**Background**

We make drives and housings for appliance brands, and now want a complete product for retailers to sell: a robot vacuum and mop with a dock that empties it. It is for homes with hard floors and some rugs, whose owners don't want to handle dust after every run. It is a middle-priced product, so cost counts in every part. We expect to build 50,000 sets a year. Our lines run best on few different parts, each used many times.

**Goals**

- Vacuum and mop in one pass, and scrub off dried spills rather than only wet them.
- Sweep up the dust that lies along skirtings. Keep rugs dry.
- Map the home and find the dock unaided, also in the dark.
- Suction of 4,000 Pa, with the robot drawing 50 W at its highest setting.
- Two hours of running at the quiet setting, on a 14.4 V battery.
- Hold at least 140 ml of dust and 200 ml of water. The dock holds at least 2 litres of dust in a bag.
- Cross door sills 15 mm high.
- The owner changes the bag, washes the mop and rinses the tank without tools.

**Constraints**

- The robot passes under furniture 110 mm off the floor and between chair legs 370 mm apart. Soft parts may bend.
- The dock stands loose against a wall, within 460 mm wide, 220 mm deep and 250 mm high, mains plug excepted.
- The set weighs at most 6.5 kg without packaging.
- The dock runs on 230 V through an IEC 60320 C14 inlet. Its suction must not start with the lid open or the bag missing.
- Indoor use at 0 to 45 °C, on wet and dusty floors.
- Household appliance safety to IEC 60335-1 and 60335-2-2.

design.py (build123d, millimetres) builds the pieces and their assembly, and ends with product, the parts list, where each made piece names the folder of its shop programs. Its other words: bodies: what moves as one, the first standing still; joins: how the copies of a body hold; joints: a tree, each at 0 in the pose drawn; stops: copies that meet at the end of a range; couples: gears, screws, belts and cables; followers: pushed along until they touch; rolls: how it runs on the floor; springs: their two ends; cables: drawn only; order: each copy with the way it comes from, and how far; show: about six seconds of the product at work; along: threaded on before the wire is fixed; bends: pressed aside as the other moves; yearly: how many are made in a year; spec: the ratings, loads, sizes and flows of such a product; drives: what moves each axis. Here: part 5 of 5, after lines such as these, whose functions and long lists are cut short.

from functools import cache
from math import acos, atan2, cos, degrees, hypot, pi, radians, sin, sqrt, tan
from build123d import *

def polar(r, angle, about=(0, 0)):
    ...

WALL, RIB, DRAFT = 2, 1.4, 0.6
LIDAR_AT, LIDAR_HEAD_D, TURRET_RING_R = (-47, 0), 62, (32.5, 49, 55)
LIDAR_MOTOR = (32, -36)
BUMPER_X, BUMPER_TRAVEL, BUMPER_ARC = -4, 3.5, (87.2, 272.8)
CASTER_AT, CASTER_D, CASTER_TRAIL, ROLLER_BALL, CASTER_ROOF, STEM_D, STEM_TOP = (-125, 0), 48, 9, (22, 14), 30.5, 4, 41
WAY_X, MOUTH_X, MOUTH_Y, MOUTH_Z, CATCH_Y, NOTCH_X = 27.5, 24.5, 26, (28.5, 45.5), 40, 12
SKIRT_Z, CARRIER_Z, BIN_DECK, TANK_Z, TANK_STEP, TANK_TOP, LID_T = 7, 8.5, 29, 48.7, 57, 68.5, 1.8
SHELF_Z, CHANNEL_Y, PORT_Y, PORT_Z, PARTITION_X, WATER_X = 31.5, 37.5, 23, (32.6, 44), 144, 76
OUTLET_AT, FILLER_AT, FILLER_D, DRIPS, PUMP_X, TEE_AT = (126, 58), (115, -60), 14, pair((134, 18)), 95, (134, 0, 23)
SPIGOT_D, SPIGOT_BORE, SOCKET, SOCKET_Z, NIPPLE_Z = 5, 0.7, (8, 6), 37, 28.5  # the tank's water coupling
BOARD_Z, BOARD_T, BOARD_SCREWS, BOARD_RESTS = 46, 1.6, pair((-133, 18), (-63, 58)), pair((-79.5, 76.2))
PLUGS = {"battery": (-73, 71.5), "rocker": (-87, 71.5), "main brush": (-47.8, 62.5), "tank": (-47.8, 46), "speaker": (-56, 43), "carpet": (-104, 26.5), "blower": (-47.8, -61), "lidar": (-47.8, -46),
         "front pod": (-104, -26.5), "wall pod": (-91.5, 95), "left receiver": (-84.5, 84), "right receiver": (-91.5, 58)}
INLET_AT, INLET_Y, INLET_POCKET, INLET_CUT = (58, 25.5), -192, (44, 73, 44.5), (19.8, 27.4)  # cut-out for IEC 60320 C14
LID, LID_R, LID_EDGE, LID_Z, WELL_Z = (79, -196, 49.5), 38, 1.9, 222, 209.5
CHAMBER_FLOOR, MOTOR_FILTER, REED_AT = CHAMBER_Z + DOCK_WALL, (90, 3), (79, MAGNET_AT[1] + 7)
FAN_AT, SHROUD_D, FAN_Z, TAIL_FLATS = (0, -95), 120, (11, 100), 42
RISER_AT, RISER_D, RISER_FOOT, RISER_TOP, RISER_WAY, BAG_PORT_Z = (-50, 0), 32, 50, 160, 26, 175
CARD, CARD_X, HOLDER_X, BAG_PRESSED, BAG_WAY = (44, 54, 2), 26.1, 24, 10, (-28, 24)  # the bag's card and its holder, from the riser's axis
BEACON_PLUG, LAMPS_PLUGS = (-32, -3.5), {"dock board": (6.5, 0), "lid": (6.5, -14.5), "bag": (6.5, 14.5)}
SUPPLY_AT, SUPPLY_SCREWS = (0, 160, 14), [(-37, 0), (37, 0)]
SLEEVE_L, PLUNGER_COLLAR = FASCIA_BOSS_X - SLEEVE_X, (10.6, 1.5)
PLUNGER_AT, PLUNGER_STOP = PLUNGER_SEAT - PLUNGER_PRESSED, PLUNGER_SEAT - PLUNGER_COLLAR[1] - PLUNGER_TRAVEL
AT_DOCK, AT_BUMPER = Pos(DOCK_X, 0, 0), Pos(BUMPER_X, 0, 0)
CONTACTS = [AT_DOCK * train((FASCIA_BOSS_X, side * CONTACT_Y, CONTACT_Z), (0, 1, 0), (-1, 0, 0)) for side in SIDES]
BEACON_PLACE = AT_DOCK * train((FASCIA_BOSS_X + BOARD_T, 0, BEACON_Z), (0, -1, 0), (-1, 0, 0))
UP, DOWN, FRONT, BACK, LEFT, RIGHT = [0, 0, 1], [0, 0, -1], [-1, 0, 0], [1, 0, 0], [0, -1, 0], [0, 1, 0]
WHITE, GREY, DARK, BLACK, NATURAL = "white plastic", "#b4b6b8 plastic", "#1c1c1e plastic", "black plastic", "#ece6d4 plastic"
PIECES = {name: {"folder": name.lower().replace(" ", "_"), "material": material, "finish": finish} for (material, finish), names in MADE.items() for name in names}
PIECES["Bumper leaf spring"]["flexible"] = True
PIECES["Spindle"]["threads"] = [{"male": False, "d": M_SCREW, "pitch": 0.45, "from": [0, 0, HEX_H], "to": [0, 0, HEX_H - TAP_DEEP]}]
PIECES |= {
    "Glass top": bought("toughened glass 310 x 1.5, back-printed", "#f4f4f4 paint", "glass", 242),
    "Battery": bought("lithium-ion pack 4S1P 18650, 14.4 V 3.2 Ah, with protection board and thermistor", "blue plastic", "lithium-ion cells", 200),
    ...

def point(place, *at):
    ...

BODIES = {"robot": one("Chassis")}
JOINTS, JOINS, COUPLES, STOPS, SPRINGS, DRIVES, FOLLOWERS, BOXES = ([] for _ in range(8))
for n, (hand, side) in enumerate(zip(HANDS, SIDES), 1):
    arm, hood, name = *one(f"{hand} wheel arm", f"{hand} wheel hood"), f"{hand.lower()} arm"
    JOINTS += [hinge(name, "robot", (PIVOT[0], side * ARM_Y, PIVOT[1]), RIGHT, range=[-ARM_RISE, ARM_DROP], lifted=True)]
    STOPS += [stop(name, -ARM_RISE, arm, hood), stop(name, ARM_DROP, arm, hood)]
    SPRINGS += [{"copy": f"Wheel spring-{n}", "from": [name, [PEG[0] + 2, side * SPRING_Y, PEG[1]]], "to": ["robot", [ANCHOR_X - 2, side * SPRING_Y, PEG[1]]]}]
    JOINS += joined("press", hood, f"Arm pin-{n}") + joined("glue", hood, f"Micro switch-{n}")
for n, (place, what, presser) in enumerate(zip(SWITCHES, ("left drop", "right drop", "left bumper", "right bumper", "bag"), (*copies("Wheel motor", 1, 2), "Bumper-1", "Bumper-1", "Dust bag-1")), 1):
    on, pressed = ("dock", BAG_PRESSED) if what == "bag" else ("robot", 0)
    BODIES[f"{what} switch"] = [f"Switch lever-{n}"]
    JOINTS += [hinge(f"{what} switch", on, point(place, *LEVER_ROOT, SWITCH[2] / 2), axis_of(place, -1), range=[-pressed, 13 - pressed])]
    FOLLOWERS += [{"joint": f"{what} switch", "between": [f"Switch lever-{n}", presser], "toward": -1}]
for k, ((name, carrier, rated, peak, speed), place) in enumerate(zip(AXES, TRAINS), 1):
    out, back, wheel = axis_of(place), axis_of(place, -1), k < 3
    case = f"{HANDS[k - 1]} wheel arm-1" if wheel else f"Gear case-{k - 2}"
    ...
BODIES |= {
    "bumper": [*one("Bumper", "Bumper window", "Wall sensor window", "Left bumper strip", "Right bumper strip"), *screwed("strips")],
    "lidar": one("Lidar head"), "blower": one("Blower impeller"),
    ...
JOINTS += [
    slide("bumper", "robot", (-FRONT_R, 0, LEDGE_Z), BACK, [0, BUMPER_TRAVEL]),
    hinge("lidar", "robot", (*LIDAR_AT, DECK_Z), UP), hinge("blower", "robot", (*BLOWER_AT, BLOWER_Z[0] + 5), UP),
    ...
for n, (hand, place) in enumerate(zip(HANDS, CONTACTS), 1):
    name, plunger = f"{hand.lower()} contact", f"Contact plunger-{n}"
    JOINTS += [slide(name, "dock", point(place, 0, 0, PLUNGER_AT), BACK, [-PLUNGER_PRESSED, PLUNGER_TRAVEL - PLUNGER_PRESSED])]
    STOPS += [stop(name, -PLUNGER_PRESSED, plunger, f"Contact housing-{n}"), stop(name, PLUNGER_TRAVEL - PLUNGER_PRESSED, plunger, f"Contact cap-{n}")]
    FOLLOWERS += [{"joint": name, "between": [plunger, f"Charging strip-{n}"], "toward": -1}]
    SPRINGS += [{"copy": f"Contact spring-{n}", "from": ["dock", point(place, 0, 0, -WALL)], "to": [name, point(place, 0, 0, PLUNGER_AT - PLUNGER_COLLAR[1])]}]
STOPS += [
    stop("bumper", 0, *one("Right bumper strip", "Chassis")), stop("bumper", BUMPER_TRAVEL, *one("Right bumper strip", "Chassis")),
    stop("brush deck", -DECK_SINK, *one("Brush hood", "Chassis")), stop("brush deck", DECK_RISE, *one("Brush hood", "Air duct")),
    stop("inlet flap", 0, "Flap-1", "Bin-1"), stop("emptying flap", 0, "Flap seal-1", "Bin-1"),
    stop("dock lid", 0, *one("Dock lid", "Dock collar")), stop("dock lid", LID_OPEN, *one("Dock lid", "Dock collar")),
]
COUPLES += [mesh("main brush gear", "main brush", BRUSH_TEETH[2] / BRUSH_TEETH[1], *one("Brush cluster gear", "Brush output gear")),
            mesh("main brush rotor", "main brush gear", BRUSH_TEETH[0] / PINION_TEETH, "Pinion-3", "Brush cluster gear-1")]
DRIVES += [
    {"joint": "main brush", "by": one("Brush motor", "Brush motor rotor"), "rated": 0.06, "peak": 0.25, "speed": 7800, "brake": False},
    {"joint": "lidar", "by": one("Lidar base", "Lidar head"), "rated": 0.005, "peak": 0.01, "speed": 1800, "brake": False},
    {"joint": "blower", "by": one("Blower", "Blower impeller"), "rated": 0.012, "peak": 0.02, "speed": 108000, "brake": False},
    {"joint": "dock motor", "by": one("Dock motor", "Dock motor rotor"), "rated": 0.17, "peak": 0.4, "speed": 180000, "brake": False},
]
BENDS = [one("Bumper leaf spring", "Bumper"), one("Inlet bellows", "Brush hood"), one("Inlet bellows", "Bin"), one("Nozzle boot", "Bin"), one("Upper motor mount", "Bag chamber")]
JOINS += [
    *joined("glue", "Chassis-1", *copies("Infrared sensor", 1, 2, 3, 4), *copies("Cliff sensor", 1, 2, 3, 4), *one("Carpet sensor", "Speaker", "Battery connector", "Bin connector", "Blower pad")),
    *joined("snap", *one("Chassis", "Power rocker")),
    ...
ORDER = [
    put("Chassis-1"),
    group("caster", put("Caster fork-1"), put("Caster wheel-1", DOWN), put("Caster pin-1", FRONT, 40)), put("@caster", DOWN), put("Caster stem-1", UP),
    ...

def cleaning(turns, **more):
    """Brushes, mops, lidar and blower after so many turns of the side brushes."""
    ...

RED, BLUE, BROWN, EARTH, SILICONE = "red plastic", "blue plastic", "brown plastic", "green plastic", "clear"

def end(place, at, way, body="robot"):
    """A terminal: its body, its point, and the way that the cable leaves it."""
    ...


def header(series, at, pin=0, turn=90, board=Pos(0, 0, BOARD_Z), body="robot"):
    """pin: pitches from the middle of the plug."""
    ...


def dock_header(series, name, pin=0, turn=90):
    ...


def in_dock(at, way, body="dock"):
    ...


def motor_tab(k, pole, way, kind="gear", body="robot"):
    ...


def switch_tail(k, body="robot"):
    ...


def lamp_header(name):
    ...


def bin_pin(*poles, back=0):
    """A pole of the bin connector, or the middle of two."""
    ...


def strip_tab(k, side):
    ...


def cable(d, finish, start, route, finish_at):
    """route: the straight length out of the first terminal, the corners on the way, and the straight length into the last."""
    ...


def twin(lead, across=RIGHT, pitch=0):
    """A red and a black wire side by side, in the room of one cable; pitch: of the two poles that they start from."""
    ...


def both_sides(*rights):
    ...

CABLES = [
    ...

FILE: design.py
    cable(1.6, GREY, header("PH", PLUGS["lidar"], 1), [7, (-72, -46, 57), (-102, -69, 57), (-76, -82, 72), (-42, -70, 65), 10], end(Pos(*LIDAR_AT, 64) * Pos(*LIDAR_MOTOR) * Rot(0, 0, -20), (0, -14, 0), LEFT)),  # its data and motor PWM
    # mop module
    cable(3, SILICONE, end(Pos(*OUTLET_AT, NIPPLE_Z), (0, 0, 0), DOWN), [11, 11], end(Pos(PUMP_X, 0, CARRIER_Z + LID_T), (-4, 27, 8), RIGHT)),  # water coupling to pump
    cable(3, SILICONE, end(Pos(PUMP_X, 0, CARRIER_Z + LID_T), (4, 27, 8), RIGHT), [11, (126, 38, 20), (117, 16, 24), 14], end(Pos(*TEE_AT), (-7, 0, 3.5), FRONT)),  # pump to tee
    *both_sides(cable(3, SILICONE, end(Pos(*TEE_AT), (0, 7, 3.5), RIGHT), [11, 11.2], end(Pos(*DRIPS[1], CARRIER_Z + LID_T), (0, 0, 5), UP))),  # tee to the drips
    *twin(cable(1.8, BLACK, bin_pin("PUMP_OUT", "+5V"),
          [17, (68, 61, 65), (71, 57, 36), (100, 59, 36), (126, 72, 36), (142, 49, 36), (141, 43, 19), (142, 18, 14), (142, -26, 14), (121, -34, 20), 14],
          end(Pos(PUMP_X, 0, CARRIER_Z + LID_T), (0, -20, 8), LEFT)), RIGHT, 2),  # pump
    cable(1.2, RED, bin_pin("VM", back=0.7), [12, 8], motor_tab(5, -1, BACK)),  # right mop motor
    cable(1.2, BLACK, bin_pin("MOP_R_OUT"), [12, 6], motor_tab(5, 1, BACK)),  # right mop motor
    cable(1.2, BLACK, bin_pin("MOP_L_OUT"),
          [7, (50, 65, 56), (66, 64, 56), (68, 61, 41), (101, 59, 41), (123, 69, 41), (147, 50, 37), (143, 47, 22), (142, -46, 22), (141, -49, 36), (103, -57, 36), (69, -59, 38), (69, -59, 60), 8],
          motor_tab(4, -1, FRONT)),  # left mop motor, poled against the right one
    cable(1.2, RED, bin_pin("VM", back=-0.7),
          [13, (50, 49, 63), (64, 61, 61), (69, 55, 38), (100, 52, 38), (132, 51, 37), (140, 53, 36), (139, 44, 22), (140, -43, 19), (140, -49, 40), (100, -58, 40), (68, -61, 40), (69, -62, 62), 7],
          motor_tab(4, 1, FRONT)),  # left mop motor
    cable(1.2, RED, bin_pin("DOCK"), [16, (68, 50, 66), (70, 56, 46), (102, 60, 43), (124, 68, 44), 8], strip_tab(1, 1)),  # charging strips
    cable(1.2, BLACK, bin_pin("TANK", "GND"), [15, (66, 65, 62), (70, 53, 41), (99, 55, 46), (145, 49, 46), (143, 45, 28), (146, -38, 18), (139, -46, 32), 7], strip_tab(0, 1)),  # charging strips
    # dock
    cable(2.4, BROWN, in_dock((INLET_AT[0] + 2, INLET_Y + 23, INLET_AT[1] + 7), RIGHT), [9, (73, -148, 36), (73, 40, 42), 14], dock_header("mains", "mains", -0.5)),  # live
    cable(2.4, BLUE, in_dock((INLET_AT[0] + 2, INLET_Y + 23, INLET_AT[1] - 7), RIGHT), [9, (73, -148, 30), (75, 40, 38), 16], dock_header("mains", "mains", 0.5)),  # neutral
    cable(2.4, EARTH, in_dock((INLET_AT[0] - 2, INLET_Y + 23, INLET_AT[1]), RIGHT), [11, (30, -164, 32), 20], in_dock((FAN_AT[0], FAN_AT[1] - 41, 40), LEFT)),  # earth, to the motor's frame
    cable(2.4, BLUE, dock_header("mains", "motor", -0.5), [16, (20, 30, 44), 30], in_dock((*polar(41, 80, FAN_AT), 44), RIGHT)),  # motor
    cable(2.4, BROWN, dock_header("mains", "motor", 0.5), [20, (14, 34, 48), 30], in_dock((*polar(41, 100, FAN_AT), 44), RIGHT)),  # motor
    cable(1.8, BLUE, dock_header("mains", "supply", -0.5), [20, 12], in_dock((SUPPLY_AT[0] + 18, SUPPLY_AT[1] - 12, SUPPLY_AT[2] + 25), UP)),  # supply
    cable(1.8, BROWN, dock_header("mains", "supply", 0.5), [18, 10], in_dock((SUPPLY_AT[0] + 26, SUPPLY_AT[1] - 12, SUPPLY_AT[2] + 25), UP)),  # supply
    *twin(cable(3.2, BLACK, dock_header("XH", "20 V"), [28, 13], in_dock((SUPPLY_AT[0] - 22, SUPPLY_AT[1] - 12, SUPPLY_AT[2] + 25), UP)), BACK),  # 20 V
    cable(1.5, RED, dock_header("XH", "contacts", -0.5), [15, (-52, 60, 36), 36], end(CONTACTS[1], (0, 0, PLUNGER_AT - PLUNGER_COLLAR[1]), DOWN, "right contact")),  # contacts
    cable(1.5, BLACK, dock_header("XH", "contacts", 0.5), [12, (-24, 56, 33), (-24, -39, 34), 40], end(CONTACTS[0], (0, 0, PLUNGER_AT - PLUNGER_COLLAR[1]), DOWN, "left contact")),  # contacts
    cable(2, GREY, dock_header("PH", "beacon"), [44, 16], end(BEACON_PLACE, (BEACON_PLUG[0], BEACON_PLUG[1] - 3.8, BOARD_T + 2.4), LEFT, "dock")),  # beacon
    cable(3, GREY, dock_header("PH", "lamps"), [90, (20, 150, 150), (60, 150, 70), (10, 185, 60), (-20, 170, 170), 24], lamp_header("dock board")),  # lamps and switches of the head
    *twin(cable(2, BLACK, lamp_header("lid"), [20, (79, 97, 197), (76, 41, 194), 29], in_dock((REED_AT[0], REED_AT[1] + 9, WELL_Z - WALL - 2), RIGHT)), RIGHT),  # lid switch
    *twin(cable(2, BLACK, lamp_header("bag"), [14, (-48, 120, 160), (-40, 50, 90), (*BAG_WAY, 90), (*BAG_WAY, 124), 10], switch_tail(4, "dock")), RIGHT),  # bag switch
]

RUN = 300
CASTER_TURN = round(degrees(2 * RUN / ROLLER_BALL[0]))

product = {
    "name": "Robot vacuum and mop with self-emptying dock",
    "yearly": 50000,
    "pieces": PIECES, "bodies": BODIES, "joins": JOINS, "joints": JOINTS, "stops": STOPS, "couples": COUPLES, "springs": SPRINGS, "bends": BENDS, "followers": FOLLOWERS, "drives": DRIVES, "order": ORDER,
    # Rails of the robot: VM 14.4 V, 3.5 A at the highest suction and 5.4 A with every drive at its rating, from the pack over the 6.3 A fuse and the rocker, which cuts every drive;
    #   the pack has its own protection and slides onto a sprung connector in its well; 5 V 2 A from VM (TPS54202, which shuts off under 11.5 V); 3.3 V 0.8 A from 5 V (AMS1117);
    #   DOCK 20 V from the charging strips to a BQ24650, which charges the pack with 1 A to 16.8 V and watches its thermistor, also when it is flat or the rocker is off.
    # An Omega2S+ Linux module (128 MB, Wi-Fi) maps from the lidar's data; an STM32 runs motors and sensors.
    # Wheel motors: a DRV8871 each on VM, limited to 0.8 A; their Hall encoders (3.3 V) go to timer inputs; two wires and a 3-core cable each.
    # Main brush (1.2 A, 4.5 A stalled): a BUK9832; side brushes and mops (0.2 and 0.3 A, 1 A stalled): an AO3400A each; all on VM, over shunts; two wires each.
    # Blower: VM 2.1 A, its own driver, PWM in and speed out. Lidar: 5 V 0.4 A, UART and motor PWM. Each has two wires and a 2-core cable.
    # Pump: 5 V 0.2 A, AO3400A, two wires. Mops, pump and charging strips are reached through the 8-core cable and the bin connector.
    #   There the mops share VM, and the minus strip's wire is soldered across GND and TANK, which tells the controller that the module is in.
    # Infrared pods, dock receivers and cliff sensors (3.3 V, 3 cores), bumper and wheel-drop switches (inputs that stop the wheels, two wires): each has a plug of its own.
    # Carpet sensor: 5 V, ADC input, 3 cores. Speaker: PAM8302 on 5 V, 2 cores. The two keys sit on the board.
    # The leads to the top cover and to the dock's head are long enough to be plugged with these held 100 and 200 clear.
    # Rails of the dock: 230 V 3.6 A from the inlet over the T5A fuse to the supply and, through the 12 A relay, to the suction motor, whose frame is earthed;
    #   20 V 1.2 A from the supply, switched to the contacts by an AO3401A; 5 V 0.1 A (78M05) for controller, beacon (4 cores) and lamp board (8 cores),
    #   into which the lid's reed switch and the bag switch are plugged: either keeps the relay off.
    "cables": CABLES,  # the four clear ones are the water tubes
    "rolls": {"along": FRONT, "wheels": [["left wheel", "Tyre-1"], ["right wheel", "Tyre-2"]]},
    "show": [
        {"move": {"caster swivel": 90, "inlet flap": 45, "lidar": 180}, "seconds": 0.3},
        {"move": cleaning(2, **{"roll": RUN, "dock": RUN, "caster wheel": -CASTER_TURN}), "seconds": 2},
        {"move": {"bumper": BUMPER_TRAVEL, "caster swivel": -90, "lidar": 1620}, "seconds": 0.3},
        {"move": cleaning(4, **{"roll": 0, "dock": 0, "caster wheel": -2 * CASTER_TURN, "bumper": 0, "inlet flap": 0}), "seconds": 2},
        {"move": {"dock motor": 2880, "emptying flap": 50}, "seconds": 0.6},
        {"move": {"emptying flap": 0, "dock lid": 100}, "seconds": 0.9},
        {"move": {"dock lid": 0}, "seconds": 0.7},
    ],
    # Volts and watts are the robot's; the dock takes 230 V and 830 W while it empties the bin
    "spec": {"grams": 5800, "volts": 14.4, "watts": 50, "run_hours": 2, "celsius": [0, 45], "flows": [
        {"of": "air", "bar": 0.04, "in": [MOUTH_X - 3, 0, sum(MOUTH_Z) / 2], "out": [WATER_X + 20, 0, sum(MOUTH_Z) / 2], "open": {"inlet flap": 55}, "bore": 8},
        {"of": "air", "bar": 0.2, "in": [WATER_X + 40, 0, sum(MOUTH_Z) / 2], "out": point(AT_DOCK, RISER_AT[0] + 26, 0, BAG_PORT_Z), "open": {"emptying flap": 50}, "bore": 8},
    ]},
}
